Hi, next project. A lot of our customers machine small metal parts that come off the line in a heap, and somebody stands there all day laying them out in rows for the next machine. I want to sell them a bin-picking cell: a robot arm with a gripper on its own table, a bin on one side and a tray on the other. The first job is a 20 mm aluminium shaft support, 60 x 51 x 20 mm with a body 30 mm wide, about 75 g. They lie at any angle and have to end up flat, all the same way round, within half a millimetre, one every 10 seconds. The trays exist already: 212 x 146 mm for the heap and 216 x 286 mm for the rows. Customers must be able to fix their own locators to the table without drilling.

Other jobs will follow, so the arm has to carry 6 kg at the tool flange, gripper included, centred up to 100 mm beyond the flange, and reach 920 mm to the wrist. Please keep to the ISO 9409-1-31.5-4-M5 tool mount. The table, floor fixings included, must fit in 700 x 1,100 mm, with its work surface 700 to 850 mm above the floor. Nobody has room for a cabinet beside it. The whole cell should stay under 110 kg. It runs indoors in a dry shop (IP20 is fine) from one 100 V, 15 A socket, 1,200 W at most, and 5 bar shop air.

A stop must take the power off the joints whatever the software is doing, and neither the arm nor the part may drop. Someone who is pinned must be freed without starting the drives. The site supplies the camera and the guard. Plan for 1,500 a year. It's a mid-priced machine, so cost counts, but not ahead of accuracy.

---

**A part at any angle**

The parts lie at any angle and must end up flat, so the gripper has to come in tilted and turn the part on the way. A four-axis arm only reaches down vertically and loses here. I take six axes: a turning waist (J1), two parallel joints for reach (J2, J3), and a three-axis wrist. J2 sits 100 mm ahead of J1, the upper arm is 420 and the forearm 400, which gives 920 mm to the wrist centre. The flange is 80 further on.

The worst holding case is the arm stretched flat with 6 kg, 100 mm beyond the flange. That load is 420 + 400 + 80 + 100 = 1,000 mm from J2: 6 x 9.81 x 1.0 = 59 N m. I estimate 18 kg of arm beyond J2, centred 450 mm out: 18 x 9.81 x 0.45 = 79 N m. J2 must hold about 138 N m.

**Gearing without play**

A planetary gearbox with 3 arcminutes of play at J2 would move the fingertips, 1,046 mm away, by 0.9 mm. That alone breaks the half millimetre. So J1 to J5 get hollow strain wave units, and the hollow bore also solves the cabling. Each has a crossed roller bearing that carries its joint from one side, so I need no fork and no second bearing. J1's bearing takes 580 N m of tilt. J2's peak torque and the arm's weight put about 385 on it.

A toothed belt between motor and reducer lets the motor lie beside the joint and adds ratio. J2 has a 300 W motor of 0.95 N m, a 20:48 belt and 100:1, so 240 in all. At 65 % efficiency that is 0.95 x 240 x 0.65 = 148 N m. An ordinary size 32 reducer is rated for 137, so it could pass through full stretch with 6 kg but not hold there. I take the same size from a high-torque series, rated for 178, and the motor's 148 is then the limit. The amplifier's current limit keeps the peak at 333. J1 gets the same reducer, so there is only one kind to buy.

- J1: the same motor at 160:1 gives 98 N m rated, 157 peak. With about 15 kg m² of stretched arm that is 10 rad/s², so it reaches its 166°/s in 0.3 s.
- J3: needs 6 x 9.81 x 0.58 = 34 N m for the load and about 21 for the arm beyond it, 55 in all, and has 66, from 200 W and a size 25 unit.
- J4 and J5: the load is 180 mm from the wrist centre, 6 x 9.81 x 0.18 = 10.6 N m, plus a little for the wrist. Each has 16, from 100 W and a size 17 unit.

J6 is different. The air for the gripper should run down the middle of the wrist, where nothing snags in the heap, so a motor can't sit on that axis. Its motor stays in the forearm and drives a shaft through J5's bore, then a spur pair (14:56) and a bevel pair (13:39). With a 16:48 belt that makes 36:1 and 8 N m at the flange. The spindle keeps a 16 mm bore for two 4 mm tubes. The price is backlash: 0.03 mm in each mesh is about 0.1° at the flange, or 0.07 mm at the corner of the shaft support, 39 mm from its middle. J5 also turns J6, which the controller makes up for.

**No cabinet, one thin harness**

With every amplifier in the base, five motor leads and five encoder leads would have to twist through J1. Instead each motor has its own 48 V amplifier board beside it, and one 6 mm harness runs from board to board through the bores of J1 to J4. Acetal tubes keep it off the spinning input shafts, and a clip and a rubber bush hold it on either side of each joint. The base has room left for the power supply, the power board and the controller, with the sockets on its rear panel.

Two stop channels drive two force-guided relays. Their contacts in series switch the 48 V and feed the line that all gate drivers and brakes hang on, so a stop needs no software. A button on the rear panel feeds that line alone, to release one chosen brake. The stop station is about 1,400 mm from J1, beyond the fingertips' 1,146.

**Links**

Base, shoulder, upper arm, elbow, forearm and wrist body are hollow and carry bearing seats. Machining them from solid wastes most of the metal at 1,500 a year. High-pressure die casting wants steel cores that can be pulled out, and these rooms are undercut. I choose A356, gravity die cast round sand cores, with walls of 4 mm in the elbow and forearm, 5 in the shoulder and upper arm and about 10 in the base, and 1.5 mm of stock where a seat is milled. The upper arm stands to one side of the load, so it is twisted as well as bent. A second wall under its cover makes it a box.

Five moulded ABS covers close the openings. Their screws have spring washers, because the plastic creeps, and go in without threadlocker, which cracks ABS. Motor plates are laser-cut steel with slots that set belt tension. J2's motor hangs on a 5 mm aluminium bracket instead, since it has to lead its heat into the casting. J1 and J2 have hard stops one degree past the controller's range: a 42CrMo4 block on the reducer and steel pins in the link.

**Gripper**

Two air pistons and a rack-and-pinion move the jaws together. Between the pads they open to 40 mm and close to 8, which leaves 5 mm a side round the 30 mm body. Without current the valve closes the jaws.

**A table that customers can change**

A welded frame would be stiff, but every locator would need a drilled hole. Slotted aluminium profile doesn't. Seven deck profiles of 60 x 30 lie side by side on 80 x 80 beams, and the arm's base is bolted to two 40 x 40 cross rails with four M8 on 200 x 190.

Will it tip? With the loaded arm out sideways, the moment about the feet, 212 mm from the middle, is (18 x 0.34 + 6 x 0.89) x 9.81 = 112 N m. The rest holds it down with 78 x 0.212 x 9.81 = 162. J2's peak torque easily eats that 50 N m margin, so each foot has a lug outside the leg for an M10 floor anchor. They aren't optional.

**Putting it together**

The frame goes first. Reducers get their pulleys, and motors their plates and pulleys, on the bench. The arm then grows from the base outward, each link up to the forearm bolted to the reducer before it from inside. The forearm must go on before the wrist motors, because a ball-end driver reaches J4's screws through the motor cover's opening. The flange's dowel is pressed into the bare spindle, so no press force crosses a bearing. For service, the covers open onto the belts and boards from J2 outward. J1's belt and the boards on the bottom plate are worse off: the cross rails run under that plate and cover one of its screws, so the arm has to come off its rails first.

**Check against the brief**

- Reach 920 mm: met.
- 6 kg at the flange: met at J3 to J5. At J2 it needs about 138 N m, and the motor gives 148 through the reducer. That is only 7 % above the need, so the 18 kg of arm must be checked on a scale, moved brakes included, and the 65 % and the motor's heat on a bench. If they fall short, J2 needs a higher belt ratio. To be tested.
- Half a millimetre: to be tested. The cross rails are the soft spot. I estimate that they alone let the tip nod nearly 2 mm at J2's peak torque, so the arm must settle before it lets go.
- Flat and the same way round: the six axes can tilt and turn a part, but one that lies wrong face up has to be set down and gripped again. To be tested.
- 10 seconds a part: the planned moves add up to 6.3 s, without the camera's time or a second grip. To be tested.
- Trays: met. Their feet fit the 420 mm deck, though the rims overhang it by up to 11 mm.
- Locators without drilling, ISO tool mount (four M5 on 31.5 mm), no cabinet: met.
- Floor space: met, 592 mm of 700 over the anchor lugs and about 1,000 of 1,100 deep, leads apart.
- Work surface: met, 770 mm, between 700 and 850.
- Mass: estimated at 96.5 kg of 110, without the parts still open; to be weighed.
- Supply: the 48 V unit gives 750 W steadily, which at about 88 % efficiency draws 850 W, or 8.5 A: met. In short peaks it can give 1,200 W and would then draw 1,200 / 0.88 = 1,364 W. So the controller slows any move that would take more than 1,000 W from it, which draws 1,000 / 0.88 = 1,136 W. But the 88 % is a guess, so that isn't shown: the draw must be measured at 100 V, and the limit lowered if it is too high; what the limit costs in cycle time is to be tested. IP20: met, with vents 3.5 mm wide against 12.5. 5 bar air: met, a 12 mm piston gives 113 x 0.5 = 57 N before friction, enough for the jaws' 48.
- Stop: met for taking the power off the joints. That the arm may not drop isn't shown even with whole belts: J2's motor brake must hold 138 / 240 = 0.58 N m, and the brakes' torques have still to be specified. With a torn belt it is missed: the brakes sit on the motors, so the joint falls. J2 to J5 need theirs on the reducers' input shafts, where J2's has to hold 138 / 100 = 1.4 N m, and twice that to stop a sinking arm as well. They take more room, and J3 and J5 have none left, so the covers there must grow. A belt can also tear while the brakes are open, so the controller triggers the stop when a motor suddenly loses its load. That helps only once the brakes are moved, and how far the joint falls first is to be tested. The part stays held as long as there is air; if the air fails, it can drop: missed. The gripper needs springs that keep its jaws closed without air, but weak enough to be pulled open by hand if a finger is caught. Their force and their place on the jaws have to be worked out.
- Freeing a person: met while the mains is on and a pendant or computer is plugged in, since the brake is chosen there. A released joint sinks under the arm's weight, so somebody has to hold it. The 24 V comes from the same supply, so with the mains dead the button does nothing: missed. It needs a 24 V battery, and a brake selector beside it; their place and their wiring have to be worked out. While a brake is open, the amplifier shorts that motor's windings whenever the joint sinks, so that it does so slowly, but not when somebody lifts it; how slowly it sinks is to be tested. The button doesn't free a hand from the jaws. Pulling the air plug should vent them; if a test shows that the regulator keeps the air in, a hand vent valve must follow it.
- Cost at 1,500 a year: not costed; tooling, bought units and hours have to be priced.

Other weak spots: the jaws press with 48 N each, which suits these parts, but with rubber at a friction of 0.5 and 1 g of lift it holds only about 2.4 kg. Heavier jobs need another gripper. The hard stops have no buffer and are replaced after a crash at full speed; whether pins and castings take J1's 0.5 x 15 x 2.9² = 63 J has to be worked out. J3 to J6 have no hard stop, so an overrun can tear the harness or the air tubes: they need stops too.

**Still open**

The model below doesn't have these yet, and its release waits for them:

- the moved brakes, with larger covers at J3 and J5
- the jaw springs
- the 24 V battery and the brake selector
- the hard stops of J3 to J6.

design.py (build123d, millimetres) builds the pieces and their assembly, and ends with product, the parts list, where each made piece names the folder of its shop programs. Its other words: bodies: what moves as one, the first standing still; joins: how the copies of a body hold; joints: a tree, each at 0 in the pose drawn; couples: gears, screws, belts and cables; cables: drawn only; order: each copy with the way it comes from, and how far; show: about six seconds of the product at work; stands: false if it is held, hung or bolted down; mounted: what a wall, door or bench holds; yearly: how many are made in a year; spec: the ratings, loads, sizes and flows of such a product; drives: what moves each axis; tools: tool points with their payload. Part 1 of 5:

FILE: design.py
"""Bin-picking cell: a six-axis arm (6 kg, 920 mm, controller in the base) with a pneumatic gripper, on a table of slotted profiles."""
import functools
import math
from bisect import bisect
from itertools import accumulate
from typing import NamedTuple

from build123d import *


# ---------------------------------------------------------------- axes and pose
TABLE = 780  # mounting face above the floor
J2_FORWARD, J2_HIGH, UPPER_ARM, FOREARM, TO_FLANGE = 100, 412, 420, 400, 80
TURN, LEAN, DROOP, BEND, TWIST = 4, 10, 21, 33, 15

# ---------------------------------------------------------------- shop sizes
WALL, SKIN, STOCK = 5, 2.5, 1.5  # cast wall, moulded wall, machining stock
PILOT, HUB_WALL, LEAD_IN = 2, 10.5, 0.5  # each link's recess over a reducer's output, its wall there, chamfer of seats
PAINT = 0.06  # between a casting and its cover
PLATE, SHEET, SHIM, PCB, PLAY = 3, 2, 0.5, 1.6, 0.04  # the last comes off a spigot's diameter
PITCH = {3: 0.5, 4: 0.7, 5: 0.8, 6: 1, 8: 1.25, 12: 1.75}
CLEAR = {3: 3.4, 4: 4.5, 5: 5.5, 6: 6.6, 8: 9}
CAP_HEAD = {3: (5.5, 2.5), 4: (7, 3), 5: (8.5, 4), 6: (10, 5), 8: (13, 6)}  # ISO 4762: head, key
LOCK_WASHERS = {4: (4.3, 7, 0.5), 5: (5.3, 9, 0.6)}  # bore, outside, thickness: under the screws that clamp only a sheet
COVER_WASHER, GATE_RELIEF = (4.3, 8, 0.5), (6, 0.8)  # DIN 137 A, pressed flat; a dimple in a casting's rim takes its cover's gate mark
BUTTON_HEAD = {3: (5.7, 1.65, 2), 4: (7.6, 2.2, 2.5), 5: (9.5, 2.75, 3)}  # ISO 7380: head, height, key


class Reducer(NamedTuple):
    """Hollow strain wave unit. Its seat is z = 0, the output looks up. Rings are (bolt circle, thread, its depth)."""
    flange: float
    thick: float
    body: float
    depth: float
    top: float
    low: float
    bore: float
    output: float
    end: float
    flange_ring: tuple
    output_ring: tuple
    input_ring: tuple


class Motor(NamedTuple):
    """AC servo motor. Its flange is z = 0, the shaft looks up."""
    square: float
    pilot: float
    circle: float
    thread: float
    shaft: float
    stator: float
    brake: float
    encoder: float


class Belt(NamedTuple):
    """HTD belt on its two pulleys."""
    pitch: float
    teeth: int
    small: int
    large: int


# ---------------------------------------------------------------- drives
SIZE_32 = Reducer(138, 11, 110, 32.5, 25, -39.5, 36, 97, 54, (125, 5, 12.5), (72, 5, 7.5), (45, 4, 6.5))
SIZE_25 = Reducer(115, 9, 90, 27.5, 21, -33.5, 29, 76, 42, (102, 4, 9), (57, 4, 6), (35.5, 3, 4.5))
SIZE_17 = Reducer(84, 7, 64, 28.5, 20, -35.5, 19, 54, 32, (74, 3, 7), (40, 3, 4.5), (25.5, 3, 4.5))
RING_SCREWS, INPUT_SCREWS = 12, 6
MOTOR_300, MOTOR_200, MOTOR_100 = Motor(60, 50, 70, 5, 14, 55, 25, 20), Motor(60, 50, 70, 5, 14, 43, 25, 20), Motor(40, 30, 46, 4, 8, 48, 24, 18)
SHAFT_LENGTH, FLAT, PULLEY_WEB, PULLEY_HUB = 20, 0.5, {1: 7, 2: 7, 3: 8, 4: 6, 5: 6}, 10  # the web by joint
KEYS = {14: (5, 10, 3, 2.3), 8: (2, 8, 1.2, 1)}  # DIN 6885 A, by shaft: width and height, length, depth in the shaft and in the hub
BELTS = {1: Belt(5, 74, 30, 48), 2: Belt(5, 78, 20, 48), 3: Belt(5, 102, 20, 32), 4: Belt(3, 54, 20, 40), 5: Belt(3, 130, 20, 40), 6: Belt(3, 168, 16, 48)}
BELT_WIDTH, PULLEY_WIDTH, PULLEY_OFF = {5: 9, 3: 6}, {5: 12, 3: 9}, {5: 7.5, 3: 5.5}  # by pitch; the last is from the motor's flange
BELT_FORM = {5: (0.57, 1.17, 2.1), 3: (0.38, 0.8, 1.25)}  # land inside the pitch line, back outside it, groove depth
LARGE_PLATE, LARGE_SLOTS = (66, 92), [(x, y) for x in (-18, 18) for y in (-38, 38)]
SMALL_PLATE, SMALL_EARS, SMALL_SLOTS = 42, (20, 66), [(0, -27), (0, 27)]
SLOT = 4  # travel that tensions a belt
LARGE_TUBE, SMALL_TUBE, TUBE_WALL, TUBE_RIM, TUBE_PROUD, BARB = 27, 17, 2, 2, 3, 0.35
SLIT, SLIT_LENGTH, SLIT_SAW = 2, 33, 100  # four slits part a tube's barb into fingers
GUARD, GUARD_GAP, SPACER = 1.5, 1, 10  # the sheet between the harness and a belt, and how far it stands off the pulley
STOP_WIDE, STOP_FOOT, STOP_NOSE, STOP_HIGH, STOP_PIN, PIN_PROUD = 10, 3, 9, 11.5, (10, 20), 5.8  # end stops of J1 and J2: a block on the reducer's flange, pins in the link
STOP_STEP = (21, 5.5)  # length and height of the block between its screws' heads; the pins pass over it
LIMITS, STOP_TURN = {1: (-170, 170), 2: (-65, 160)}, {1: 90, 2: 180}  # the controller's range; where the block stands on its seat
HARNESS, CLIP_WIDE, CLIP_BAND, CLIP_REACH, BUSH_GRIP = 6, 10, 1.2, 11, 5  # a clip's screw lies this far from the harness; a bush grips it this deep in its tube
AMPLIFIER, AMPLIFIER_HOLES = (84, 42), [(x, y) for x in (-38, 38) for y in (-16, 16)]
AMPLIFIER_PORTS = {"encoder": -28.7, "motor": -14.5, "in": 4.2, "out": 24.4}  # sockets along its front edge
HEAT_PAD, HEAT_PAD_AT, HEAT_SQUEEZE = (40, 20), (-16, 3), 1  # under the bridges of the two 300 W amplifiers
POWER_BOARD, POWER_HOLES = (96, 90), [(x, y) for x in (-43, 43) for y in (-40, 40)]
POWER_PORTS, HEAVY_PORTS = {"supply": (-22, -35), "arm": (22, -36), "controller": (40, -6), "resistor": (37, 22)}, ("supply", "resistor")
CONTROLLER, CONTROLLER_HOLES = (112, 66), [(x, y) for x in (-51, 51) for y in (-28, 28)]
CONTROLLER_PORTS = {"power": (-46, -4), "fan": (10, 28), "pendant": (-22, 28), "release": (32, 28)}  # on its inner face
# A plug fits only sockets of its own pin-out.
POLES = {"fan": 2, "encoder": 4, "release": 6, "motor": 8, "in": 10, "out": 10, "arm": 10, "pendant": 12, "controller": 14, "power": 14, "resistor": 2, "supply": 4}

# ---------------------------------------------------------------- base
FOOT_HALF, FOOT_FRONT, FOOT_THICK, BOLT_HALF, RAIL_Y = 122, -100, 15, 100, (-80, 110)
BODY_HALF, BODY_FRONT, BODY_REAR, BODY_HIGH, BODY_CORNER = 92, -88, 168, 224, 56
NECK, NECK_TOP, J1_SEAT, J1_RING = 146, 257, 236, 18
BASE_WALL, J1_MOTOR_ASIDE = 10, 12  # the motor stands so many degrees off the middle, to let the power supply out through the rear
DATUM_WIDE, DATUM_Y, DOWEL_Y, SIDE_HOLES = 90, -103, (-60, 150), ((46, 50), (46, 72))
PANEL, PANEL_Z, WINDOW = (146, 186), 111, (124, 160)  # rear panel
PANEL_SCREWS = [(x, y) for x in (-68, 68) for y in (-84, 0, 84)]
FLOOR_Z, FLOOR_SCREWS = 5, [(0, -67, -90), (71, 20, 0), (71, 138, 0), (-58, 148, 90), (-71, -30, 180)]  # x, y, way to the wall
SUPPLY, SUPPLY_AT, SUPPLY_SCREWS = (41, 150, 110), (-55, 60), [(x, y) for x in (-12, 12) for y in (-60, 20)]  # its screws lie between the rails
AMPLIFIER_1_AT, POWER_AT, RESISTOR_AT, RESISTOR, RESISTOR_SCREWS = (14, -37), (18, 78), (8, 140), (80, 24, 14), [(-30, 0), (30, 0)]
INLET_AT, FAN_AT, CONTROLLER_AT, PLUG_AT, STUDS_AT = (-32, -52), (36, -54), (0, 9), (-46, 60), ((2, -70), (20, 70))  # on the panel, seen from behind
RELEASE_AT, RELEASE_HOLE, RELEASE_STROKE = (46, 58), 16.2, 2.5  # the brakes' release button
EARTH_LUG, LAMP_AT, LIGHT_PIPE = (-54, 124, 176), (19.5, -3.5), (3, 12.7)  # in the base; on the controller
INLET_CUT, INLET_SCREWS, FAN_SCREWS = (34, 52), [(-23, 0), (23, 0)], [(x, y) for x in (-16, 16) for y in (-16, 16)]
SOCKETS = {"Ethernet": (-30, 14, 18, 19.5), "USB": (-6, 14, 15, 14), "stop": (26, 17, 34, 10), "I/O": (0, -17, 76, 11)}  # on the controller: x, y and the panel's cut-out
STANDOFF_D, STANDOFF_LOW, STANDOFF_MID, STANDOFF_HIGH, PLUG_HOLE = {3: 4.2, 4: 7.1}, 8, 10, 14, 20.2
FAN_VENTS, FLOOR_VENTS = [(x, 0, h) for x, h in ((-12, 20), (-6, 32), (0, 36), (6, 32), (12, 20))], [(x, 16, 26) for x in range(-10, 61, 7)]  # slots: x, y, length
VENT, FLOOR_CLIP = 3.5, (-20.5, 8)

# ---------------------------------------------------------------- shoulder
# A row of a flowing body: the two ends of its trace in the side view (y, z, y, z), its extent in x, the x of its widest line, and how full each quarter is.
SHOULDER_ROWS = ((-73, 257.5, 73, 257.5, -73, 73, 0, 2, 2, 2, 2), (-76, 282, 74, 292, -74, 73, 0, 2.1, 2.1, 2.3, 2.1), (-86, 303, 70, 338, -84, 73, 0, 2.4, 2.4, 3, 2.5),
                 (-101, 320, 53, 388, -100, 73, 0, 2.8, 2.8, 4, 3.2), (-119, 334, 15, 433, -116, 73, 0, 3.6, 3.6, 5, 4.5), (-137.5, 347, -62.5, 477, -130, 72, 0, 4.4, 4.4, 6, 6))
SHOULDER_SIDE, J2_SEAT, J2_RING = -75, -54, 18
SEAM_SLOPE, SEAM_HIGH = 30, 33  # the cover's seam falls to the rear, this far above J2
SHOULDER_GATE = 172  # the cover's gate, along the seam
SHOULDER_SCREWS = [(-24, -59, -90), (44, -48, -60), (61, 70, 5), (-48, 148, 115)]  # on the seam: x, way along it, outward angle
J2_MOTOR_X, J2_MOTOR_SLOPE, BRACKET, BRACKET_BEND, BRACKET_LEG = 32, 33, 5, 6.5, 66  # the J2 motor's bracket is thick aluminium, and leads its heat into the casting
BRACKET_REACH, BRACKET_SLOTS, BRACKET_BOARD, BRACKET_STUDS = 45, (-33, -17, 17), (-20, -8), ((15.4, -56), (15.4, -42))  # the studs carry the belt guard, the first also the clip

# ---------------------------------------------------------------- upper arm
ARM_OUTLINE = ((0, 0, 75), (-192, 215, 300), (0, UPPER_ARM, 67), (-161, 262, -150))  # circles that the side view runs round: y, z, radius
ARM_INNER, ARM_OUTER, ARM_CROWN, J3_SEAT, J3_RIM = -77, -114, 20, -76, -58.5
# A row of the pod: how far it reaches from its axis to the rear, top, front and bottom, how its sides lean forward and its ends rise to the rear, and how full it is.
POD_AT, POD, POD_FOOT = (47, 212), (54, 86, 54, 86, 3, 8, 3), (78, 134, 74, 97, -10, 14, 4.6)  # the shoulder passes under its foot
POD_END, POD_DOME, POD_BLEND, POD_DRAFT = 57, (32, 42), 46, 1.5  # the dome's rise and how far it draws in; the height of the blend
POD_WINDOW, J3_MOTOR_Y, AMPLIFIER_3_Z = (66, 90, 225), 48, 166
ARM_SCREWS = [(-64, 0, 180), (-33, 112, 150), (-3, 290, 191), (-50, 392, 205), (0, 476, 90), (63, 395, 13), (88, 288, 13), (85, 120, -10), (66, 6, -10), (0, -64, -90)]
ARM_COVER_HOLE, ARM_GATE = 5.2, (ARM_OUTLINE[1][0] + ARM_OUTLINE[1][2] - 2, ARM_OUTLINE[1][1])  # the long cover's holes allow for its shrinkage; y and z of its gate
ARM_HOLES = (75, -100, (-4, 17))  # two threads in the front flank, for the user's clips: its slope, x, ways along it
ARM_WEB, WEB_WINDOW, WEB_HOLES, ARM_FLOOR = -103, (96, 164, 10, J3_MOTOR_Y, 192), ((0, 96), (UPPER_ARM, 108)), (10, 56)  # a second wall makes the arm a box; the floor is thicker up to z round J2
ARM_CLIPS, GUARD_POSTS = [(94, 193, 0), (76, 314, 13)], [(16, 360), (25, 325)]

# ---------------------------------------------------------------- elbow
ELBOW_ROWS = ((-96, 54, -96, -54, -54, 54, 0, 2, 2, 2, 2), (-70, 55, -70, -55, -54, 56, 0, 2.3, 2.3, 2.3, 2.3), (-35, 57, -35, -54, -54, 60, 0, 3.4, 3.4, 3.4, 3.4),
              (20, 57, 20, -53, -54, 60, 0, 4, 4, 4, 4), (100, 52, 100, -51, -54, 60, 0, 4, 4, 4, 4))
ELBOW_END, ELBOW_FRONT, J4_SEAT, J4_RING, SIDE_SEAM = 22, -94.5, -78, 14, 26
ELBOW_SCREWS = [(-12, 45, 90), (92, 40, 90), (92, -39, -90)]
ELBOW_GATE = (120.5, 0)  # y and z of the cover's gate
ELBOW_PAD, ELBOW_PAD_X = (20, 46, 3, -48, 8), 61  # a flat for a cable bracket: size, corner, y, z
AMPLIFIER_4_AT, ELBOW_CLIP = (-14, 88), (42, -34.5, -90)  # x, y; y, z, outward angle

# ---------------------------------------------------------------- forearm
FOREARM_ROWS = ((-94.5, -54, -94.5, 54, -54, 54, 0, 2, 2, 2, 2), (-125, -54, -125, 54, -68, 55, -4, 2.6, 2.6, 2.6, 2.6), (-170, -54, -170, 54, -112, 57, -20, 4.5, 4.5, 5, 5),
                (-236, -54, -236, 54, -132, 58, -30, 7, 7, 6, 6), (-256, -54, -256, 54, -132, 44, -40, 7, 7, 6, 6), (-302, -54, -302, 54, -132, -34, -72, 7, 7, 6, 6),
                (-335, -54, -335, 54, -132, -44, -74, 6, 6, 6, 6), (-FOREARM, -54, -FOREARM, 54, -132, -44, -74, 6, 6, 6, 6))
CHEEK_OUTER, CHEEK_INNER, J5_SEAT, MOTOR_COVER_REAR = -82, -51.5, -68, -106
BELT_COVER, BELT_CROWN, BELT_SLOPE = ((-184, -18, 34), (-184, 18, 34), (-FOREARM, 0, 52)), 45, 27
BELT_COVER_SCREWS = [(y, s * 44, s * 90) for y in (-182, -325) for s in (-1, 1)]
BELT_GATE, MOTOR_GATE = (-270, BELT_COVER[2][2]), (-205, 53)  # y and z of the two covers' gates
MOTOR_COVER_SCREWS = [(y, s * z, s * 90) for y, z in ((-132, 38), (-246, 44)) for s in (-1, 1)]
MOTOR_WINDOW, AMPLIFIER_56_X, AMPLIFIER_56_Y = (150, 45, -249), 6, (-168, -213)
J4_PAD = 48  # the hub's inner face stands proud, and is milled through the motor cover's opening

# ---------------------------------------------------------------- wrist
DISC, DISC_JOINT, DISC_FACE, BARREL, BARREL_TOP, BARREL_FOOT, DISC_EDGE, BARREL_EDGE = 108, -40.5, -21, 86, -13.5, -70, 9, 13
WRIST_BLEND = 5
WRIST_CIRCLE, WRIST_DOWELS = 96, (60, 240)
PIN_HOLE = 5.3  # a locating pin 3 x 10 is shut in between two blind holes of this depth
MODULE, SPUR_PINION, SPUR_WHEEL, SHIFT, BACKLASH, GEAR_X, GEAR_WIDE = 0.8, 14, 56, 0.4, 0.03, -40, 6  # the backlash is a mesh's, half off each gear
BEVEL_MODULE, BEVEL_PINION, BEVEL_WHEEL, BEVEL_FACE, COUNTER_DROP = 1.25, 13, 39, 7.5, MODULE * (SPUR_PINION + SPUR_WHEEL) / 2
GEAR_FLOOR, DRIVE_SHAFT, SHAFT_END = -33, 8, -122.5
B688, B628, B6808 = (8, 16, 5), (8, 24, 8), (40, 52, 7)  # bore, outside, width
SEAT_688, SEAT_6808 = (size[1] - 0.01 for size in (B688, B6808))  # N7; the countershaft's bearings slide into H7
CARTRIDGE, CARTRIDGE_TOP, CARTRIDGE_FLANGE, CARTRIDGE_CIRCLE, LOWER_BEARING = 60, -44, 5.5, 73, -70
FLANGE, FLANGE_PROUD, FLANGE_CIRCLE, FLANGE_PILOT = 40, 4, 31.5, 20  # ISO 9409-1-31.5-4-M5: 40 h8 outside, 20 H7 inside
COLLAR, COLLAR_TOP, PASSAGE, NOSE, GEAR_CIRCLE = 50, -71, 16, 20, 27
SEAL, SEAL_TOP, RING_GROOVE_Z = (NOSE, 28, 4), BARREL_TOP - 2, -57

# ---------------------------------------------------------------- tool
ADAPTER, ADAPTER_RIM, ADAPTER_DISC, ADAPTER_HUB, ADAPTER_THICK, TOOL_BORE = 86, 2.5, 3, 48, 8, 14  # the disc reaches so far above and below the flange's face, its hub further
POST, POST_CORNER, POST_NOTCH = (34, 13, 40), 2.5, (15, 20)  # the air tubes leave through the notch
POST_SCREWS, POST_SEAT, POST_PLAY, POST_SINK = [(-12, 0), (12, 0)], 1, 0.4, 5  # it sits in a recess at each end
GRIPPER_PLATE, GRIPPER, GRIPPER_SCREWS, PISTON_Y = (96, 42, 10), (94, 40, 20), [(x, y) for x in (-14, 14) for y in (-14, 14)], 9
JAW, JAW_HALF_GAP, JAW_TRAVEL = (24, 22, 6), 25, (-15, 1)
RACK, RACK_X, JAW_PINION = (50, 9.5, 6), -10, 12  # length, back and height of a jaw's rack, its middle, the pinion's teeth
FINGER_LENGTH, FINGER_ROOT, BLADE, BLADE_BLEND, FINGER_SIDE_HOLES, PAD, PAD_HOLE = 64, 8, (6, 12), 4.5, (3, 21), (6, 14, 24), 4.5
FINGER_SCREWS, FINGER_PINS = [(x, y) for x in (10, 16.5) for y in (-7.5, 7.5)], [(8, 0), (16, 0)]
RIB_LENGTH, RIB_THICK, RIB_ROOT, RIB_TIP, RIB_SCREWS = 36, 6, 17, 5, (5, 22)  # it tapers from the finger's root to the pad; its screws lie so far under the root
SADDLE, SADDLE_TURN, SADDLE_RADIUS = (10, 15, 5), 60, 38  # two tie saddles under the adapter's rim

# ---------------------------------------------------------------- stand
STAND_HALF, STAND_FRONT, STAND_REAR, BEAM, RAIL, LEG_LENGTH, FOOT_PLATE = 252, -775, 186, 80, 40, 600, 12
CROSS_Y, LOWER_RAIL_Z = (-735, -140, 146), -560
DECK, DECK_COUNT, DECK_FRONT, DECK_REAR = (60, 30), 7, -728, RAIL_Y[0] - RAIL / 2
SLOT_40, SLOT_30, SLOT_OPEN, CORE_HOLE = (4, 20, 6.5, 12.5), (2.2, 16, 5, 9), 8.2, 6.8  # 8 mm slots: lip, width behind it, depth of that width, depth in all
GUSSET, VALVE_X, REGULATOR_X, REAR_POST_X = (40, 28, 5), -80, -24, -50
ANCHOR, STOP_STATION = 70, (150, 1400)  # from a foot's axis to its floor anchor; the stop station lies beyond the arm's reach, to be hung outside the guard
LARGE_TRAY, SMALL_TRAY, TRAY_HIGH, TRAY_WALL = (216, 286, -113, -566), (212, 146, 112, -574), 26, 2  # width, length, x, y
PART = (60, 51, 20, 30, 10, 31)  # shaft support SK20: foot, height, thickness, body width, foot height, centre height

UP, DOWN = (Align.CENTER, Align.CENTER, Align.MIN), (Align.CENTER, Align.CENTER, Align.MAX)


# ================================================================ places
def at(origin, z, x):
    return Location(Plane(origin, x_dir=x, z_dir=z))


def side(x, way, y=0, z=0):
    """A place on the plane at x that looks to the left (1) or right (-1); its own x runs to the rear."""
    return at((x, y, z), (way, 0, 0), (0, 1, 0))


def ring(place, circle, count, z=0, start=0):
    return [place * Rot(0, 0, start + 360 * k / count) * Pos(circle / 2, 0, z) for k in range(count)]


def spots(place, points, z=0):
    return [place * Pos(p[0], p[1], z) * Rot(0, 0, p[2] if len(p) > 2 else 0) for p in points]


def side_spots(x, way, points):
    """Places (y, z, outward angle) on the plane at x."""
    return [at((x, y, z), (way, 0, 0), (0, math.cos(math.radians(a)), math.sin(math.radians(a)))) for y, z, a in points]


def way_of(place, v=(0, 0, 1)):
    return (place * Pos(*v)).position - place.position


def pitch_radius(teeth, pitch):
    return teeth * pitch / (2 * math.pi)


def centres(belt):
    """Distance of the pulleys' axes."""
    r1, r2, c = pitch_radius(belt.small, belt.pitch), pitch_radius(belt.large, belt.pitch), belt.teeth * belt.pitch / 2
    for _ in range(20):
        a = math.asin((r2 - r1) / c)
        c = (belt.teeth * belt.pitch - r1 * (math.pi - 2 * a) - r2 * (math.pi + 2 * a)) / (2 * math.cos(a))
    return c


FLIP = Rot(180, 0, 0)
BASE = Pos(0, 0, TABLE)
SHOULDER = BASE * Rot(0, 0, TURN)
ARM = SHOULDER * Pos(0, -J2_FORWARD, J2_HIGH) * Rot(LEAN, 0, 0)
ELBOW = ARM * Pos(0, 0, UPPER_ARM) * Rot(DROOP, 0, 0)
WRIST = ELBOW * Pos(0, -FOREARM, 0) * Rot(-BEND, 0, 0)
TOOL = WRIST * Pos(0, 0, -TO_FLANGE) * Rot(0, 0, TWIST)

SLOPE = Pos(0, -J2_FORWARD, J2_HIGH) * Rot(-SEAM_SLOPE, 0, 0)
SEAM, J2_DRIVE = SLOPE * Pos(0, 0, SEAM_HIGH), SLOPE * Rot(SEAM_SLOPE - J2_MOTOR_SLOPE, 0, 0)
# Each reducer's seat in the link that holds it, and its output in the link that it carries.
SEATS = {1: Pos(0, 0, J1_SEAT), 2: SLOPE * side(J2_SEAT, -1), 3: side(J3_SEAT, 1, 0, UPPER_ARM), 4: at((0, J4_SEAT, 0), (0, -1, 0), (1, 0, 0)), 5: side(J5_SEAT, 1, -FOREARM)}
HUBS = {1: Pos(0, 0, J1_SEAT + SIZE_32.top), 2: side(J2_SEAT - SIZE_32.top, -1), 3: side(J3_SEAT + SIZE_25.top, 1), 4: SEATS[4] * Pos(0, 0, SIZE_17.top),
        5: at((J5_SEAT + SIZE_17.top, 0, 0), (1, 0, 0), (0, 0, -1))}
REDUCERS = {1: SIZE_32, 2: SIZE_32, 3: SIZE_25, 4: SIZE_17, 5: SIZE_17}
J3_MOTOR_Z = UPPER_ARM - math.sqrt(centres(BELTS[3]) ** 2 - J3_MOTOR_Y ** 2)
WRIST_MOTOR_X = J5_SEAT + SIZE_17.low + PULLEY_OFF[3]
# Each motor's flange; its x points to the driven pulley.
MOTORS = {1: Rot(0, 0, -J1_MOTOR_ASIDE) * at((0, centres(BELTS[1]), J1_SEAT + SIZE_32.low - PULLEY_WIDTH[5] - PULLEY_OFF[5]), (0, 0, 1), (0, -1, 0)),
          2: J2_DRIVE * at((J2_MOTOR_X, centres(BELTS[2]), 0), (1, 0, 0), (0, -1, 0)),
          3: at((J3_SEAT + SIZE_25.low + PULLEY_OFF[5], J3_MOTOR_Y, J3_MOTOR_Z), (-1, 0, 0), (0, -J3_MOTOR_Y, UPPER_ARM - J3_MOTOR_Z)),
          4: at((centres(BELTS[4]), J4_SEAT - SIZE_17.low + PULLEY_WIDTH[3] + PULLEY_OFF[3], 0), (0, -1, 0), (-1, 0, 0)),
          **{k: at((WRIST_MOTOR_X, centres(BELTS[k]) - FOREARM, 0), (-1, 0, 0), (0, -1, 0)) for k in (5, 6)}}
J3_PLATE = side(MOTORS[3].position.X, -1, J3_MOTOR_Y, J3_MOTOR_Z) * Rot(0, 0, -90)
BRACKET_AT = J2_DRIVE * Pos(0, centres(BELTS[2]), MOTOR_300.square / 2 + BRACKET_BEND)  # the underside of its top
PANEL_FACE = at((0, BODY_REAR, PANEL_Z), (0, 1, 0), (-1, 0, 0))
SLEEVE_LENGTH = J2_MOTOR_X + PULLEY_OFF[5] - J2_SEAT + SIZE_32.low
TUBE_LENGTH = {k: HUB_WALL + REDUCERS[k].top - REDUCERS[k].low + PULLEY_WIDTH[BELTS[k].pitch] + TUBE_PROUD + SLEEVE_LENGTH * (k == 2) for k in (1, 2, 3, 4)}
AMPLIFIERS = {1: Pos(*AMPLIFIER_1_AT, FLOOR_Z - SHEET + STANDOFF_LOW) * Rot(0, 0, 180), 2: BRACKET_AT * Pos(*BRACKET_BOARD, STANDOFF_MID), 3: side(ARM_INNER - 16, -1, J3_MOTOR_Y, AMPLIFIER_3_Z) * Rot(0, 0, 180),
              4: side(AMPLIFIER_4_AT[0], 1, AMPLIFIER_4_AT[1]) * Rot(0, 0, -90), **{k: side(AMPLIFIER_56_X, 1, y) * Rot(0, 0, a) for k, y, a in zip((6, 5), AMPLIFIER_56_Y, (90, -90))}}
J2_GUARD, J3_GUARD = BRACKET_AT * Pos(0, 0, STANDOFF_LOW), side(J3_SEAT + SIZE_25.low - PULLEY_WIDTH[5] - GUARD_GAP, -1)
# A pin meets the block one degree past the controller's range. J1's one pin does so at both ends.
STOP_CIRCLE = SIZE_32.flange_ring[0]
STOP_GAP = math.degrees(math.asin((STOP_NOSE + STOP_PIN[0]) / STOP_CIRCLE)) + 1
STOP_BLOCKS = {k: SEATS[k] * Rot(0, 0, a) * Pos(STOP_CIRCLE / 2 * math.cos(math.pi / RING_SCREWS), 0, SIZE_32.thick) for k, a in STOP_TURN.items()}
STOP_PINS = {k: [HUBS[k] * Rot(0, 0, a) * Pos(STOP_CIRCLE / 2, 0, -PILOT) * FLIP for a in turns]
             for k, turns in ((1, [STOP_TURN[1] + 180]), (2, [STOP_TURN[2] + SEAM_SLOPE + end + math.copysign(STOP_GAP, end) for end in LIMITS[2]]))}
COUNTER = at((0, 0, -COUNTER_DROP), (1, 0, 0), (0, 0, -1))  # the countershaft; its origin is the apex of the bevel pair


# ================================================================ plain bodies
def rod(place, d, z0, z1):
    return Solid.make_cylinder(d / 2, z1 - z0, Plane(place * Pos(0, 0, z0)))


def block(place, w, h, z0, z1):
    return Solid.make_box(w, h, z1 - z0, Plane(place * Pos(-w / 2, -h / 2, z0)))


def beyond(place):
    """All that lies on a place's +z side."""
    return block(place, 1400, 1400, 0, 700)


def contour(points):
    """Corners (u, v); a third number breaks that corner with a chamfer."""
    out = []
    for k, (u, v, *chamfered) in enumerate(points):
        for a, b, *_ in (points[k - 1], points[(k + 1) % len(points)]) if chamfered else ():
            t = chamfered[0] / math.hypot(a - u, b - v)
            out.append((u + (a - u) * t, v + (b - v) * t))
        out += [] if chamfered else [(u, v)]
    return out


def section_of(points):
    """Half a turned section, from (radius, z)."""
    return Face(Wire.make_polygon([(r, 0, z) for r, z in contour(points)]))


def turned(place, points):
    return place * Solid.revolve(section_of(points), 360, Axis.Z)


def outline(circles, inset=0):
    """Arcs round circles (u, v, radius), anticlockwise, joined by their tangents; a negative radius is hollow."""
    circles = [(Vector(u, v), r - inset) for u, v, r in circles]
    ways, edges = [], []
    for (a, ra), (b, rb) in zip(circles, circles[1:] + circles[:1]):
        turn = math.atan2((b - a).Y, (b - a).X) - math.acos((ra - rb) / (b - a).length)
        ways.append(Vector(math.cos(turn), math.sin(turn)))
    for k, (c, r) in enumerate(circles):
        d, rd = circles[(k + 1) % len(circles)]
        edges += [Edge.make_tangent_arc(c + ways[k - 1] * r, Vector(-ways[k - 1].Y, ways[k - 1].X), c + ways[k] * r), Edge.make_line(c + ways[k] * r, d + ways[k] * rd)]
    return Face(Wire(edges))


def corners(w, h, r, u=0, v=0):
    return [(u + a * (w / 2 - r), v + b * (h / 2 - r), r) for a, b in ((1, -1), (1, 1), (-1, 1), (-1, -1))]


def pad(circles, place, height, draft=2.0, edge=0.0, inset=0.0):
    """A drafted block that stands on a place (or hangs under it), its far edge rounded."""
    face = outline(circles if height > 0 else [(u, -v, r) for u, v, r in circles[::-1]], inset)
    body = Solid.extrude_taper(face, (0, 0, abs(height)), draft) if draft else Solid.extrude(face, (0, 0, abs(height)))
    if edge:
        body = body.fillet(edge, body.faces().sort_by(Axis.Z)[-1].edges())
    return (place if height > 0 else place * FLIP) * body


def tongue(place, r, z0, z1, reach=22, flare=0.0):
    """A boss or recess round a screw that runs out along x into the wall."""
    grow = (z1 - z0) * math.tan(math.radians(flare))
    return pad([(0, 0, r + grow), (reach, 0, r + grow + 1)], place * Pos(0, 0, z1), z0 - z1, flare)


# ================================================================ flowing bodies
def quarter(centre, u, v, n, lean):
    """A quarter of a section, from u to v. n: 2 is an ellipse, 6 nearly square. lean: draft along v and along u."""
    pairs = [(math.cos(t := k * math.pi / 400) ** (2 / n) if k < 200 else 0, math.sin(t if k < 200 else math.pi / 2) ** (2 / n)) for k in range(201)]
    lu, lv = lean[0] * v.length / u.length, lean[1] * u.length / v.length
    fine = [centre + u * (c * (1 - lu * s)) + v * (s * (1 - lv * c)) for c, s in pairs]
    run = [0, *accumulate((b - a).length for a, b in zip(fine, fine[1:]))]
    marks = [(bisect(run, s := run[-1] * k / 8) - 1, s) for k in range(1, 8)]
    points = [fine[0], *(fine[i] + (fine[i + 1] - fine[i]) * ((s - run[i]) / (run[i + 1] - run[i])) for i, s in marks), fine[-1]]
    ways = [(v - u * lu).normalized() * (run[-1] / 8), (v * lv - u).normalized() * (run[-1] / 8)]
    return Edge.make_spline(points, ways, parameters=list(range(9)), scale=False)


def cross_section(row, lean):
    ya, za, yb, zb, x0, x1, mid, *full = row
    centre, half = Vector(mid, (ya + yb) / 2, (za + zb) / 2), Vector(0, (ya - yb) / 2, (za - zb) / 2)
    return [quarter(centre, half * s, Vector(x - mid, 0, 0), n, lean) for (s, x), n in zip(((1, x1), (-1, x1), (-1, x0), (1, x0)), full)]


def even(rows, count):
    """Rows at even steps, on curves that pass through the given ones and never overshoot them."""
    steps = [math.hypot(max(math.dist(a[:2], b[:2]), math.dist(a[2:4], b[2:4])), (a[5] - b[5]) / 2) for a, b in zip(rows, rows[1:])]
    rates = [[(v - u) / h for u, v in zip(a, b)] for a, b, h in zip(rows, rows[1:], steps)]
    slopes = [rates[0], *([2 * p * q / (p + q) if p * q > 0 else 0 for p, q in zip(a, b)] for a, b in zip(rates, rates[1:])), rates[-1]]
    out = []
    for i in range(count):
        s, k = i * sum(steps) / (count - 1), 0
        while k < len(steps) - 1 and s > steps[k]:
            s, k = s - steps[k], k + 1
        t, h = s / steps[k], steps[k]
        out.append([(1 + 2 * t) * (1 - t) ** 2 * a + t * (1 - t) ** 2 * h * p + t * t * (3 - 2 * t) * b + t * t * (t - 1) * h * q for a, b, p, q in zip(rows[k], rows[k + 1], slopes[k], slopes[k + 1])])
    return out


def narrowed(row, by, left=1.0, right=1.0, ahead=0.0):
    span = math.dist(row[:2], row[2:4])
    dy, dz = (row[2] - row[0]) / span * by, (row[3] - row[1]) / span * by
    return [row[0] + dy + ahead, row[1] + dz, row[2] - dy + ahead, row[3] - dz, row[4] + by * right, row[5] - by * left, *row[6:]]


@functools.cache
def hull(rows, count, lean, wall=0, end=0):
    """A smooth body through rows, or with a wall the room in it. It ends in a drum about x, or flat with an edge of radius end."""
    rows = even(rows, count)
    near = [(rows[max(k - 1, 0)], rows[min(k + 1, count - 1)]) for k in range(count)]
    steps = [(math.dist(p[:2], q[:2]) + math.dist(p[2:4], q[2:4])) / 2 for p, q in near]
    rows = [narrowed(r, wall, math.hypot(1, (q[5] - p[5]) / h), math.hypot(1, (q[4] - p[4]) / h)) for r, (p, q), h in zip(rows, near, steps)]
    sections = [cross_section(r, lean) for r in rows]
    faces = [f for f in Solid.make_loft([Wire(s) for s in sections]).faces() if f.geom_type != GeomType.PLANE]
    if end:
        turns = [math.radians(a) for a in range(0, 91, 15)]
        cap = Solid.make_loft([Wire(cross_section(narrowed(rows[-1], (end - wall) * (1 - math.cos(a)), ahead=(end - wall) * math.sin(a * 0.96)), lean)) for a in turns])
        faces += cap.faces().sort_by(Axis.Y)[1:]
    else:
        axis = Axis((0, (rows[-1][0] + rows[-1][2]) / 2, (rows[-1][1] + rows[-1][3]) / 2), (1, 0, 0))
        faces += [Face.revolve(edge, 180, axis) for edge in sections[-1][1:3]]
    return Solid(Shell([*faces, Face(Wire(sections[0]))])).fix()


def shoulder_hull(wall=0):
    return hull(SHOULDER_ROWS, 14, (0.02, 0), wall)


@functools.cache
def elbow_hull(wall=0):
    """Its flat end has draft to both sides."""
    return hull(ELBOW_ROWS, 11, (0.025, 0), wall, ELBOW_END) - [beyond(Pos(0, ELBOW_ROWS[-1][0] + ELBOW_END - wall - 0.3) * Rot(-90, a, 0)) for a in (-1.5, 1.5)]


def forearm_hull(wall=0):
    return hull(FOREARM_ROWS, 26, (0, 0.025), wall)


# ================================================================ machined features
class Cut(NamedTuple):
    """What a cutter takes away. Its place lies on the finished face and looks toward the tool."""
    kind: str
    place: Location
    d: float
    depth: float
    other: float = 0

    def solid(self):
        r, deep, c = self.d / 2, self.depth, LEAD_IN
        if self.kind == "tap":  # other: how far the tap drill goes
            core = r - PITCH[self.d] / 2
            return turned(self.place, [(0, 0.2), (r, 0.2), (r, -deep), (core, -deep), (core, -self.other), (0, -self.other - 0.36 * core)])
        if self.kind in ("hole", "ream"):
            return turned(self.place, [(0, self.other + 0.2), (r, self.other + 0.2), (r, -deep), (0, -deep - 0.36 * r)])
        if self.kind in ("seat", "bore"):  # other: the cored hole
            return turned(self.place, [(0, 0.2), (r + c + 0.2, 0.2), (r, -c), (r, -deep), (0, -deep)])
        if self.kind == "sharp bore":
            return rod(self.place, self.d, -deep, 0.2)
        if self.kind == "face":  # d by other
            return block(self.place, self.d, self.other, 0, deep)
        return rod(self.place, self.d, 0, deep)  # "pocket" and "sink" rise from their floor


def taps(places, m, depth):
    return [Cut("tap", p, m, depth, depth + 3 * PITCH[m]) for p in places]


def holes(places, d, depth):
    return [Cut("hole", p, d, depth) for p in places]


def sinks(places, d, rise):
    return [Cut("sink", p, d, rise) for p in places]


def gate_relief(place):
    return Cut("sink", place * Pos(0, 0, -GATE_RELIEF[1]), GATE_RELIEF[0], GATE_RELIEF[1] + 1)


def seat_cuts(joint, recess, rise, wall, through=False):
    """A reducer's place in the link that holds it: recess, H7 bore and threads."""
    r, seat = REDUCERS[joint], SEATS[joint]
    circle, m, deep = r.flange_ring
    threads = [c._replace(other=wall + 1) if through else c for c in taps(ring(seat, circle, RING_SCREWS, start=15), m, deep)]
    return [Cut("pocket", seat, recess, rise, r.body - 2 * STOCK), Cut("bore", seat, r.body, wall + 1, r.body - 2 * STOCK), *threads]


def hub_cuts(joint, across, bore):
    """A link's face on the reducer that carries it: pilot recess, bore of the cable tube, screw holes and the stop pins' holes. The tube's barb catches on the bore's sharp edge."""
    r, hub = REDUCERS[joint], HUBS[joint] * FLIP
    circle, m, _ = r.output_ring
    return [Cut("pocket", hub * Pos(0, 0, PILOT), across, STOCK + 1, bore - 2 * STOCK), Cut("seat", hub * Pos(0, 0, PILOT), r.output, PILOT, bore - 2 * STOCK),
            Cut("sharp bore", hub, bore, HUB_WALL + STOCK + 1, bore - 2 * STOCK), *holes(ring(hub, circle, RING_SCREWS), CLEAR[m], HUB_WALL + STOCK + 1),
            *[Cut("ream", p, STOP_PIN[0], 15) for p in STOP_PINS.get(joint, ())]]


def hub_core(joint, bore):
    """The cored hole of a hub. Its funnel stays as the tube's lead-in."""
    r = bore / 2 - STOCK
    return turned(HUBS[joint], [(0, -25), (r, -25), (r, HUB_WALL - 4), (bore / 2 + 0.8, HUB_WALL), (bore / 2 + 0.8, HUB_WALL + 5), (0, HUB_WALL + 5)])


def pin_bosses(joint):
    return [turned(p, [(0, -1), (9.5, -1), (9, -20, 2), (0, -20)]) for p in STOP_PINS[joint]]


def pad_cuts(places, m, depth, d=16):
    """Spot-faced and tapped posts."""
    return [*sinks(places, d, STOCK + 1), *taps(places, m, depth)]


def posts(places, d, length):
    return [turned(p, [(0, STOCK), (d / 2, STOCK), (d / 2 + 0.03 * length, -length), (0, -length)]) for p in places]


def lugs(places, r=6.5, deep=14.5, stock=0.0):
    return [tongue(p, r, -deep, stock) for p in places]


def machined(outer, core, cuts):
    """A casting: what the die gives, less the sand core, less the cuts."""
    with BuildPart() as casting:
        add(outer)
        add(core, mode=Mode.SUBTRACT)
        for kinds in (("face",), ("pocket", "sink"), ("seat",), ("bore", "sharp bore"), ("tap", "hole", "ream")):
            if chosen := [c.solid() for c in cuts if c.kind in kinds]:
                add(chosen, mode=Mode.SUBTRACT)
    return casting.part


# ================================================================ base
BASE_OUTLINE, BASE_ROOM = ([(BODY_HALF - BODY_CORNER, BODY_FRONT + BODY_CORNER, BODY_CORNER), (BODY_HALF - r, BODY_REAR - r, r), (r - BODY_HALF, BODY_REAR - r, r),
                            (BODY_CORNER - BODY_HALF, BODY_FRONT + BODY_CORNER, BODY_CORNER)] for r in (12, 25))
BASE_BOLTS = [Pos(s * BOLT_HALF, y, FOOT_THICK) for s in (-1, 1) for y in RAIL_Y]
FLOOR_PLACES = [p * FLIP for p in spots(Pos(0, 0, FLOOR_Z), FLOOR_SCREWS)]
J1_POSTS, EARTH_POST = spots(MOTORS[1] * Pos(0, 0, PLATE) * FLIP, LARGE_SLOTS), at(EARTH_LUG, (0, 1, 0), (-1, 0, 0))
BASE_CUTS = [Cut("face", Pos(0, 34, 0) * FLIP, 260, STOCK + 1, 290), *holes([p * Pos(0, 0, -FOOT_THICK) * FLIP for p in BASE_BOLTS], CLEAR[8], FOOT_THICK + 3),
             *[Cut("ream", Pos(BOLT_HALF, y, 0) * FLIP, 6, FOOT_THICK + 3) for y in DOWEL_Y], *taps(FLOOR_PLACES, 4, 9.5),
             Cut("pocket", Pos(0, 0, NECK_TOP), NECK + 6, STOCK + 1, 136), *seat_cuts(1, SIZE_32.flange + 1, NECK_TOP - J1_SEAT + 1, J1_RING), *pad_cuts(J1_POSTS, 4, 9),
             Cut("face", at((0, DATUM_Y, FOOT_THICK / 2), (0, -1, 0), (1, 0, 0)), DATUM_WIDE + 10, 3, FOOT_THICK + 8)]
SIDE_TAPS = taps([side(BODY_HALF - 0.5, 1, *p) for p in SIDE_HOLES], 4, BASE_WALL + 4) + taps(spots(PANEL_FACE, PANEL_SCREWS), 4, 18) + taps([EARTH_POST], 4, 9.5)


@functools.cache
def base_outer():
    with BuildPart() as base:
        add(pad(BASE_OUTLINE, Pos(), BODY_HIGH, 1))
        chamfer(base.faces().sort_by(Axis.Z)[-1].edges(), 6)
        add(pad(corners(2 * FOOT_HALF, BODY_REAR - 1 - FOOT_FRONT, 12, 0, (BODY_REAR - 1 + FOOT_FRONT) / 2), Pos(0, 0, -STOCK), FOOT_THICK + STOCK, 3, 3))
        add(pad(BASE_OUTLINE, Pos(0, 0, FOOT_THICK - 1), 9, 40, inset=-6.5) - beyond(Pos(0, BODY_REAR - 14) * Rot(-89, 0, 0)) - [rod(p, 17, -2, 12) for p in BASE_BOLTS])
        add(pad(corners(DATUM_WIDE, 12, 2, 0, DATUM_Y + 6 - STOCK), Pos(0, 0, -STOCK), FOOT_THICK + STOCK - 0.5, 2))
        add(pad(corners(PANEL[0] + 10, 30, 6, 0, BODY_REAR - 7), Pos(0, 0, -STOCK), PANEL_Z + PANEL[1] / 2 + 4, 1))  # frame of the rear panel
        add(turned(Pos(), [(0, BODY_HIGH - 1), (NECK / 2 + 4, BODY_HIGH - 1), (NECK / 2 + 1.6, BODY_HIGH + 1.4), (NECK / 2 + 0.6, BODY_HIGH + 4), (NECK / 2, NECK_TOP + STOCK), (0, NECK_TOP + STOCK)]))
    return base.part


@functools.cache
def base_core():
    """The base's room."""
    ceiling = BODY_HIGH - BASE_WALL
    with BuildPart() as core:
        add(pad(BASE_ROOM, Pos(0, 0, -25), ceiling + 25, 1, 9, BASE_WALL + 0.5 - 25 * math.tan(math.radians(1))) - beyond(PANEL_FACE * Pos(0, 0, -11)))
        add(turned(SEATS[1], [(0, -J1_RING - 6), (68, -J1_RING - 6), (66, -J1_RING), (SIZE_32.body / 2 - STOCK, -J1_RING), (SIZE_32.body / 2 - STOCK, STOCK), (68, STOCK), (68, 41), (0, 41)]))
        add(posts(J1_POSTS, 12, 36) + lugs([*FLOOR_PLACES, EARTH_POST]), mode=Mode.SUBTRACT)
        add(pad(corners(*WINDOW, 8), PANEL_FACE * Pos(0, 0, -14), 18, 0))
        add(block(PANEL_FACE * Pos(0, -8), PANEL[0] + 30, PANEL[1] + 50, 0, 25))
    return core.part


def make_base():
    return machined(base_outer(), base_core(), BASE_CUTS + SIDE_TAPS)


# ================================================================ shoulder
SHOULDER_LUGS = spots(SEAM, SHOULDER_SCREWS)
BRACKET_PLACES = spots(BRACKET_AT, [(x, BRACKET_REACH, 90) for x in BRACKET_SLOTS])
WAIST_SCREWS = ring(HUBS[1], SIZE_32.output_ring[0], RING_SCREWS, HUB_WALL)
SHOULDER_CUTS = [*hub_cuts(1, NECK + 6, LARGE_TUBE), *seat_cuts(2, SIZE_32.flange + 2, J2_SEAT - SHOULDER_SIDE + 1, J2_RING), *taps(SHOULDER_LUGS, 4, 9.5),
                 *sinks(WAIST_SCREWS, 14, STOCK + 1), *sinks([HUBS[1] * Pos(0, 0, HUB_WALL)], 34, STOCK + 1), *sinks(BRACKET_PLACES, 22, 7), *taps(BRACKET_PLACES, 4, 9)]


@functools.cache
def shoulder_outer():
    return shoulder_hull() & beyond(side(SHOULDER_SIDE, 1, 0, J2_HIGH))

@functools.cache
def shoulder_core():
    """The shoulder's room."""
    seat, rim = SEATS[2], SIZE_32.flange + 1
    with BuildPart() as core:
        add(shoulder_hull(WALL))
        add([beyond(side(SHOULDER_SIDE + WALL, -1, 0, J2_HIGH)), beyond(HUBS[1] * Pos(0, 0, HUB_WALL + STOCK) * FLIP), rod(seat, rim + 10, -J2_RING, 30)], mode=Mode.SUBTRACT)
        add(lugs(SHOULDER_LUGS) + pin_bosses(1) + [lug - [rod(p, 15, 0, 120) for p in WAIST_SCREWS] for lug in lugs(BRACKET_PLACES, 7, 13.5, STOCK)], mode=Mode.SUBTRACT)
        add(block(SEAM * Pos(0, 50), 180, 280, 0, 55) - rod(seat, rim, -J2_RING, STOCK))  # the cover's opening
        add(turned(seat, [(0, -J2_RING - 4), (SIZE_32.body / 2 - STOCK, -J2_RING - 4), (SIZE_32.body / 2 - STOCK, STOCK), (rim / 2 - 1, STOCK), (rim / 2 - 1, 45), (0, 45)]))
        add([hub_core(1, LARGE_TUBE), rod(HUBS[1], NECK + 8, -25, -PILOT - STOCK), gate_relief(SEAM * Pos(0, SHOULDER_GATE)).solid()])
    return core.part


def make_shoulder():
    return machined(shoulder_outer(), shoulder_core(), SHOULDER_CUTS)


# ================================================================ upper arm
ARM_LUGS, ARM_CLIP_LUGS = side_spots(ARM_OUTER, -1, ARM_SCREWS), side_spots(ARM_OUTER, -1, ARM_CLIPS)
J3_POSTS, ARM_BOARD_POSTS, ARM_GUARD_POSTS = spots(J3_PLATE, LARGE_SLOTS), spots(AMPLIFIERS[3], AMPLIFIER_HOLES), spots(J3_GUARD, [(y, -z) for y, z in GUARD_POSTS], -SPACER)
FLANK_TAPS = taps([Rot(ARM_HOLES[0], 0, 0) * Pos(ARM_HOLES[1], along, ARM_OUTLINE[0][2]) for along in ARM_HOLES[2]], 4, WALL + 3)
ARM_CUTS = [*hub_cuts(2, 126, LARGE_TUBE), Cut("pocket", side(J3_RIM, 1, 0, UPPER_ARM), 136, STOCK + 1, 114), *seat_cuts(3, 118, J3_RIM - J3_SEAT + 1, 14, True),
            Cut("face", side(ARM_OUTER, -1, 16, 206), 200, STOCK + 1, 566), Cut("pocket", HUBS[2] * Pos(0, 0, HUB_WALL), 84, STOCK + 1, LARGE_TUBE - 2 * STOCK),
            *taps(ARM_LUGS + ARM_CLIP_LUGS, 4, 9.5), *pad_cuts(J3_POSTS, 4, 9), *pad_cuts(ARM_BOARD_POSTS, 3, 6.5, 10), *pad_cuts(ARM_GUARD_POSTS, 4, 10),
            gate_relief(side(ARM_OUTER, -1, *ARM_GATE) * Pos(-1.5, 0))]


def pod_section(x, inset=0.0, flare=0.0):
    """The pod's outline at x. flare: how far it has gone from the waist's row to the foot's."""
    *reaches, lean, slant, full = (a + flare * (b - a) for a, b in zip(POD, POD_FOOT))
    along, up = Vector(0, 1, math.tan(math.radians(slant))), Vector(0, -math.tan(math.radians(lean)), 1)
    arms = [way * (reach - inset - x * math.tan(math.radians(POD_DRAFT))) for way, reach in zip((along, up, -along, -up), reaches)]
    return Wire([quarter(Vector(x, *POD_AT), u, v, full, (0, 0)) for u, v in zip(arms, arms[1:] + arms[:1])])


def pod(wall=0):
    """The J3 motor's pod: a hollow blend out of the arm's face, a drafted waist and a dome. With a wall, the room in it."""
    turns = [math.radians(a) for a in range(0, 85, 12)]
    root, flare, sweep = (ARM_INNER, 1.25, turns[:-2]) if wall else (ARM_INNER - 0.3, 1, turns)
    blend = [pod_section(root + POD_BLEND * (1 - math.sin(a) / math.sin(sweep[-1])), wall, flare * (1 - math.cos(a))) for a in sweep[::-1]]
    rise, inward = (size - wall for size in POD_DOME)
    dome = [pod_section(POD_END - POD_DOME[0] + rise * math.sin(a), wall + inward * (1 - math.cos(a))) for a in turns]
    skin = [f for sections in (blend, [blend[-1], dome[0]], dome) for f in Solid.make_loft(sections).faces() if f.geom_type != GeomType.PLANE]
    return Solid(Shell([Face(blend[0]), *skin, Face(dome[-1])])).fix()


@functools.cache
def arm_outer():
    with BuildPart() as arm:
        add([block(side(ARM_INNER, 1, 0, 200), 400, 700, -50, 0), pod()])
        add(pad(ARM_OUTLINE, side(ARM_OUTER - STOCK, 1), POD_END - ARM_OUTER + 10, 1.5), mode=Mode.INTERSECT)
        add(turned(HUBS[2] * FLIP, [(0, 0), (62, 0), (61, PILOT + STOCK), (0, PILOT + STOCK)]))
        add(turned(SEATS[3], [(0, -3), (65, -3), (64, J3_RIM - J3_SEAT + STOCK), (0, J3_RIM - J3_SEAT + STOCK)]))
    return arm.part


@functools.cache
def arm_core():
    """The upper arm's room."""
    floor, deep, web = side(ARM_INNER - WALL, 1), ARM_INNER - WALL - ARM_OUTER, side(ARM_WEB, 1)
    openings = [pad(corners(*WEB_WINDOW), web * Pos(0, 0, -WALL - 1), WALL + 2, 0), *[rod(web * Pos(0, z), d, -WALL - 1, 1) for z, d in WEB_HOLES]]
    with BuildPart() as core:
        add(pad(ARM_OUTLINE, side(ARM_OUTER - 12, 1), deep + 12, 1.5, 3, WALL - 0.3))
        add(pod(WALL) & pad(ARM_OUTLINE, side(ARM_OUTER - STOCK, 1), POD_END - ARM_OUTER, 1.5, inset=WALL))
        add(pad(corners(*POD_WINDOW[:2], 3, J3_MOTOR_Y, POD_WINDOW[2]), floor * Pos(0, 0, -1), WALL + 2, 0))
        add(block(web * Pos(20, 200), 240, 600, -WALL, 0) - openings, mode=Mode.SUBTRACT)
        add([block(side(ARM_INNER, 1, 0, ARM_FLOOR[1] - 100), 200, 200, -ARM_FLOOR[0], 0), rod(HUBS[2], 82, 0, HUB_WALL + STOCK), rod(SEATS[3], 114, -14, 0), *pin_bosses(2)], mode=Mode.SUBTRACT)
        add(lugs(ARM_LUGS + ARM_CLIP_LUGS, 6, 14.5, STOCK) + posts(J3_POSTS, 9, 22) + posts(ARM_BOARD_POSTS, 7, 13) + posts(ARM_GUARD_POSTS, 10, 15.5), mode=Mode.SUBTRACT)
        add(turned(SEATS[3], [(0, -16), (SIZE_25.body / 2 - STOCK, -16), (SIZE_25.body / 2 - STOCK, STOCK), (57.5, STOCK), (57.5, 35), (0, 35)]))
        add(hub_core(2, LARGE_TUBE))
    return core.part


def make_upper_arm():
    return machined(arm_outer(), arm_core(), ARM_CUTS + FLANK_TAPS)


# ================================================================ elbow
ELBOW_LUGS, ELBOW_CLIP_POSTS = side_spots(SIDE_SEAM, 1, ELBOW_SCREWS), side_spots(AMPLIFIER_4_AT[0], 1, [ELBOW_CLIP])
J4_POSTS, ELBOW_BOARD_POSTS = spots(MOTORS[4] * Pos(0, 0, PLATE) * FLIP, SMALL_SLOTS), spots(AMPLIFIERS[4], AMPLIFIER_HOLES)
ELBOW_RIM = at((SIDE_SEAM, J4_SEAT + J4_RING, 0), (-math.sin(math.radians(3)), math.cos(math.radians(3)), 0), (0, 0, 1))  # the cover's front edge
ELBOW_CUTS = [*hub_cuts(3, 100, LARGE_TUBE), Cut("pocket", SEATS[4] * Pos(0, 0, J4_SEAT - ELBOW_FRONT), 114, STOCK + 1, 84), *seat_cuts(4, 88, J4_SEAT - ELBOW_FRONT + 1, J4_RING),
              Cut("pocket", HUBS[3] * Pos(0, 0, HUB_WALL), 68, STOCK + 1, LARGE_TUBE - 2 * STOCK), *taps(ELBOW_LUGS, 4, 9.5), *taps(ELBOW_BOARD_POSTS, 3, 6.5), *taps(J4_POSTS + ELBOW_CLIP_POSTS, 4, 9),
              *[Cut("face", p, 11, STOCK + 1, 11) for p in J4_POSTS], gate_relief(side(SIDE_SEAM, 1, ELBOW_GATE[0] - GATE_RELIEF[0] / 2, ELBOW_GATE[1]))]


@functools.cache
def elbow_outer():
    return elbow_hull() + turned(HUBS[3], [(0, -PILOT - STOCK), (47, -PILOT - STOCK), (48, 30), (0, 30)])


@functools.cache
def elbow_core():
    """The elbow's room."""
    with BuildPart() as core:
        add(elbow_hull(WALL - 1))
        add([beyond(SEATS[4] * Pos(0, 0, -J4_RING)), rod(HUBS[3], 66, -1, HUB_WALL + STOCK)], mode=Mode.SUBTRACT)
        add(lugs(ELBOW_LUGS) + [turned(p, [(0, 0), (4, 0), (5.5, -42), (0, -42)]) for p in ELBOW_BOARD_POSTS], mode=Mode.SUBTRACT)
        add(block(side(SIDE_SEAM, 1, 30), 220, 140, 0, 45) & beyond(ELBOW_RIM))  # the cover's opening
        add(posts(J4_POSTS, 9, 36) + [turned(p, [(0, 0), (4.5, 0), (5.5, -39), (0, -39)]) for p in ELBOW_CLIP_POSTS], mode=Mode.SUBTRACT)
        add(turned(SEATS[4], [(0, -J4_RING - 2), (SIZE_17.body / 2 - STOCK, -J4_RING - 2), (SIZE_17.body / 2 - STOCK, STOCK), (42.5, STOCK), (42.5, 35), (0, 35)]))
        add([hub_core(3, LARGE_TUBE), rod(SEATS[4], 116, J4_SEAT - ELBOW_FRONT + STOCK, 35)])
    return core.part


def make_elbow():
    return machined(elbow_outer(), elbow_core(), ELBOW_CUTS)


# ================================================================ forearm
BELT_LUGS, MOTOR_LUGS = side_spots(CHEEK_OUTER, -1, BELT_COVER_SCREWS), side_spots(SIDE_SEAM, 1, MOTOR_COVER_SCREWS)
WRIST_MOTOR_POSTS = [p for k in (5, 6) for p in spots(MOTORS[k], SMALL_SLOTS)]
FOREARM_BOARD_LUGS = [p * Rot(0, 0, 0 if h[0] > 0 else 180) for k in (5, 6) for h, p in zip(AMPLIFIER_HOLES, spots(AMPLIFIERS[k], AMPLIFIER_HOLES))]
FOREARM_RIM = at((SIDE_SEAM, MOTOR_COVER_REAR, 0), (-math.sin(math.radians(3)), -math.cos(math.radians(3)), 0), (0, 0, 1))  # the cover's rear edge
WRIST_SCREWS = ring(HUBS[5] * Pos(0, 0, -PILOT) * FLIP, WRIST_CIRCLE, 6, start=30)
FOREARM_CUTS = [*hub_cuts(4, 116, SMALL_TUBE), Cut("pocket", side(CHEEK_INNER, 1, -FOREARM), DISC + 4, 9, 83), *seat_cuts(5, 86, CHEEK_INNER - J5_SEAT + 1, J5_SEAT - CHEEK_OUTER),
                *holes([Pos(0, -FOREARM) * Rot(-BEND, 0, 0) * p * Pos(0, 0, HUBS[5].position.X - PILOT - CHEEK_OUTER) for p in WRIST_SCREWS], 6, CHEEK_INNER - CHEEK_OUTER + 1),  # a driver reaches the wrist's screws
                *taps(BELT_LUGS + MOTOR_LUGS, 4, 9.5), *taps(FOREARM_BOARD_LUGS, 3, 6.5), *pad_cuts(WRIST_MOTOR_POSTS, 4, 9), Cut("face", HUBS[4] * Pos(0, 0, HUB_WALL), J4_PAD + 2, STOCK + 1, J4_PAD + 2),
                gate_relief(side(CHEEK_OUTER, -1, BELT_GATE[0], BELT_GATE[1] - 1.5)), gate_relief(side(SIDE_SEAM, 1, MOTOR_GATE[0], MOTOR_GATE[1] - GATE_RELIEF[0] / 2))]


@functools.cache
def forearm_outer():
    return forearm_hull() & beyond(side(WRIST_MOTOR_X - 4, 1, -250))
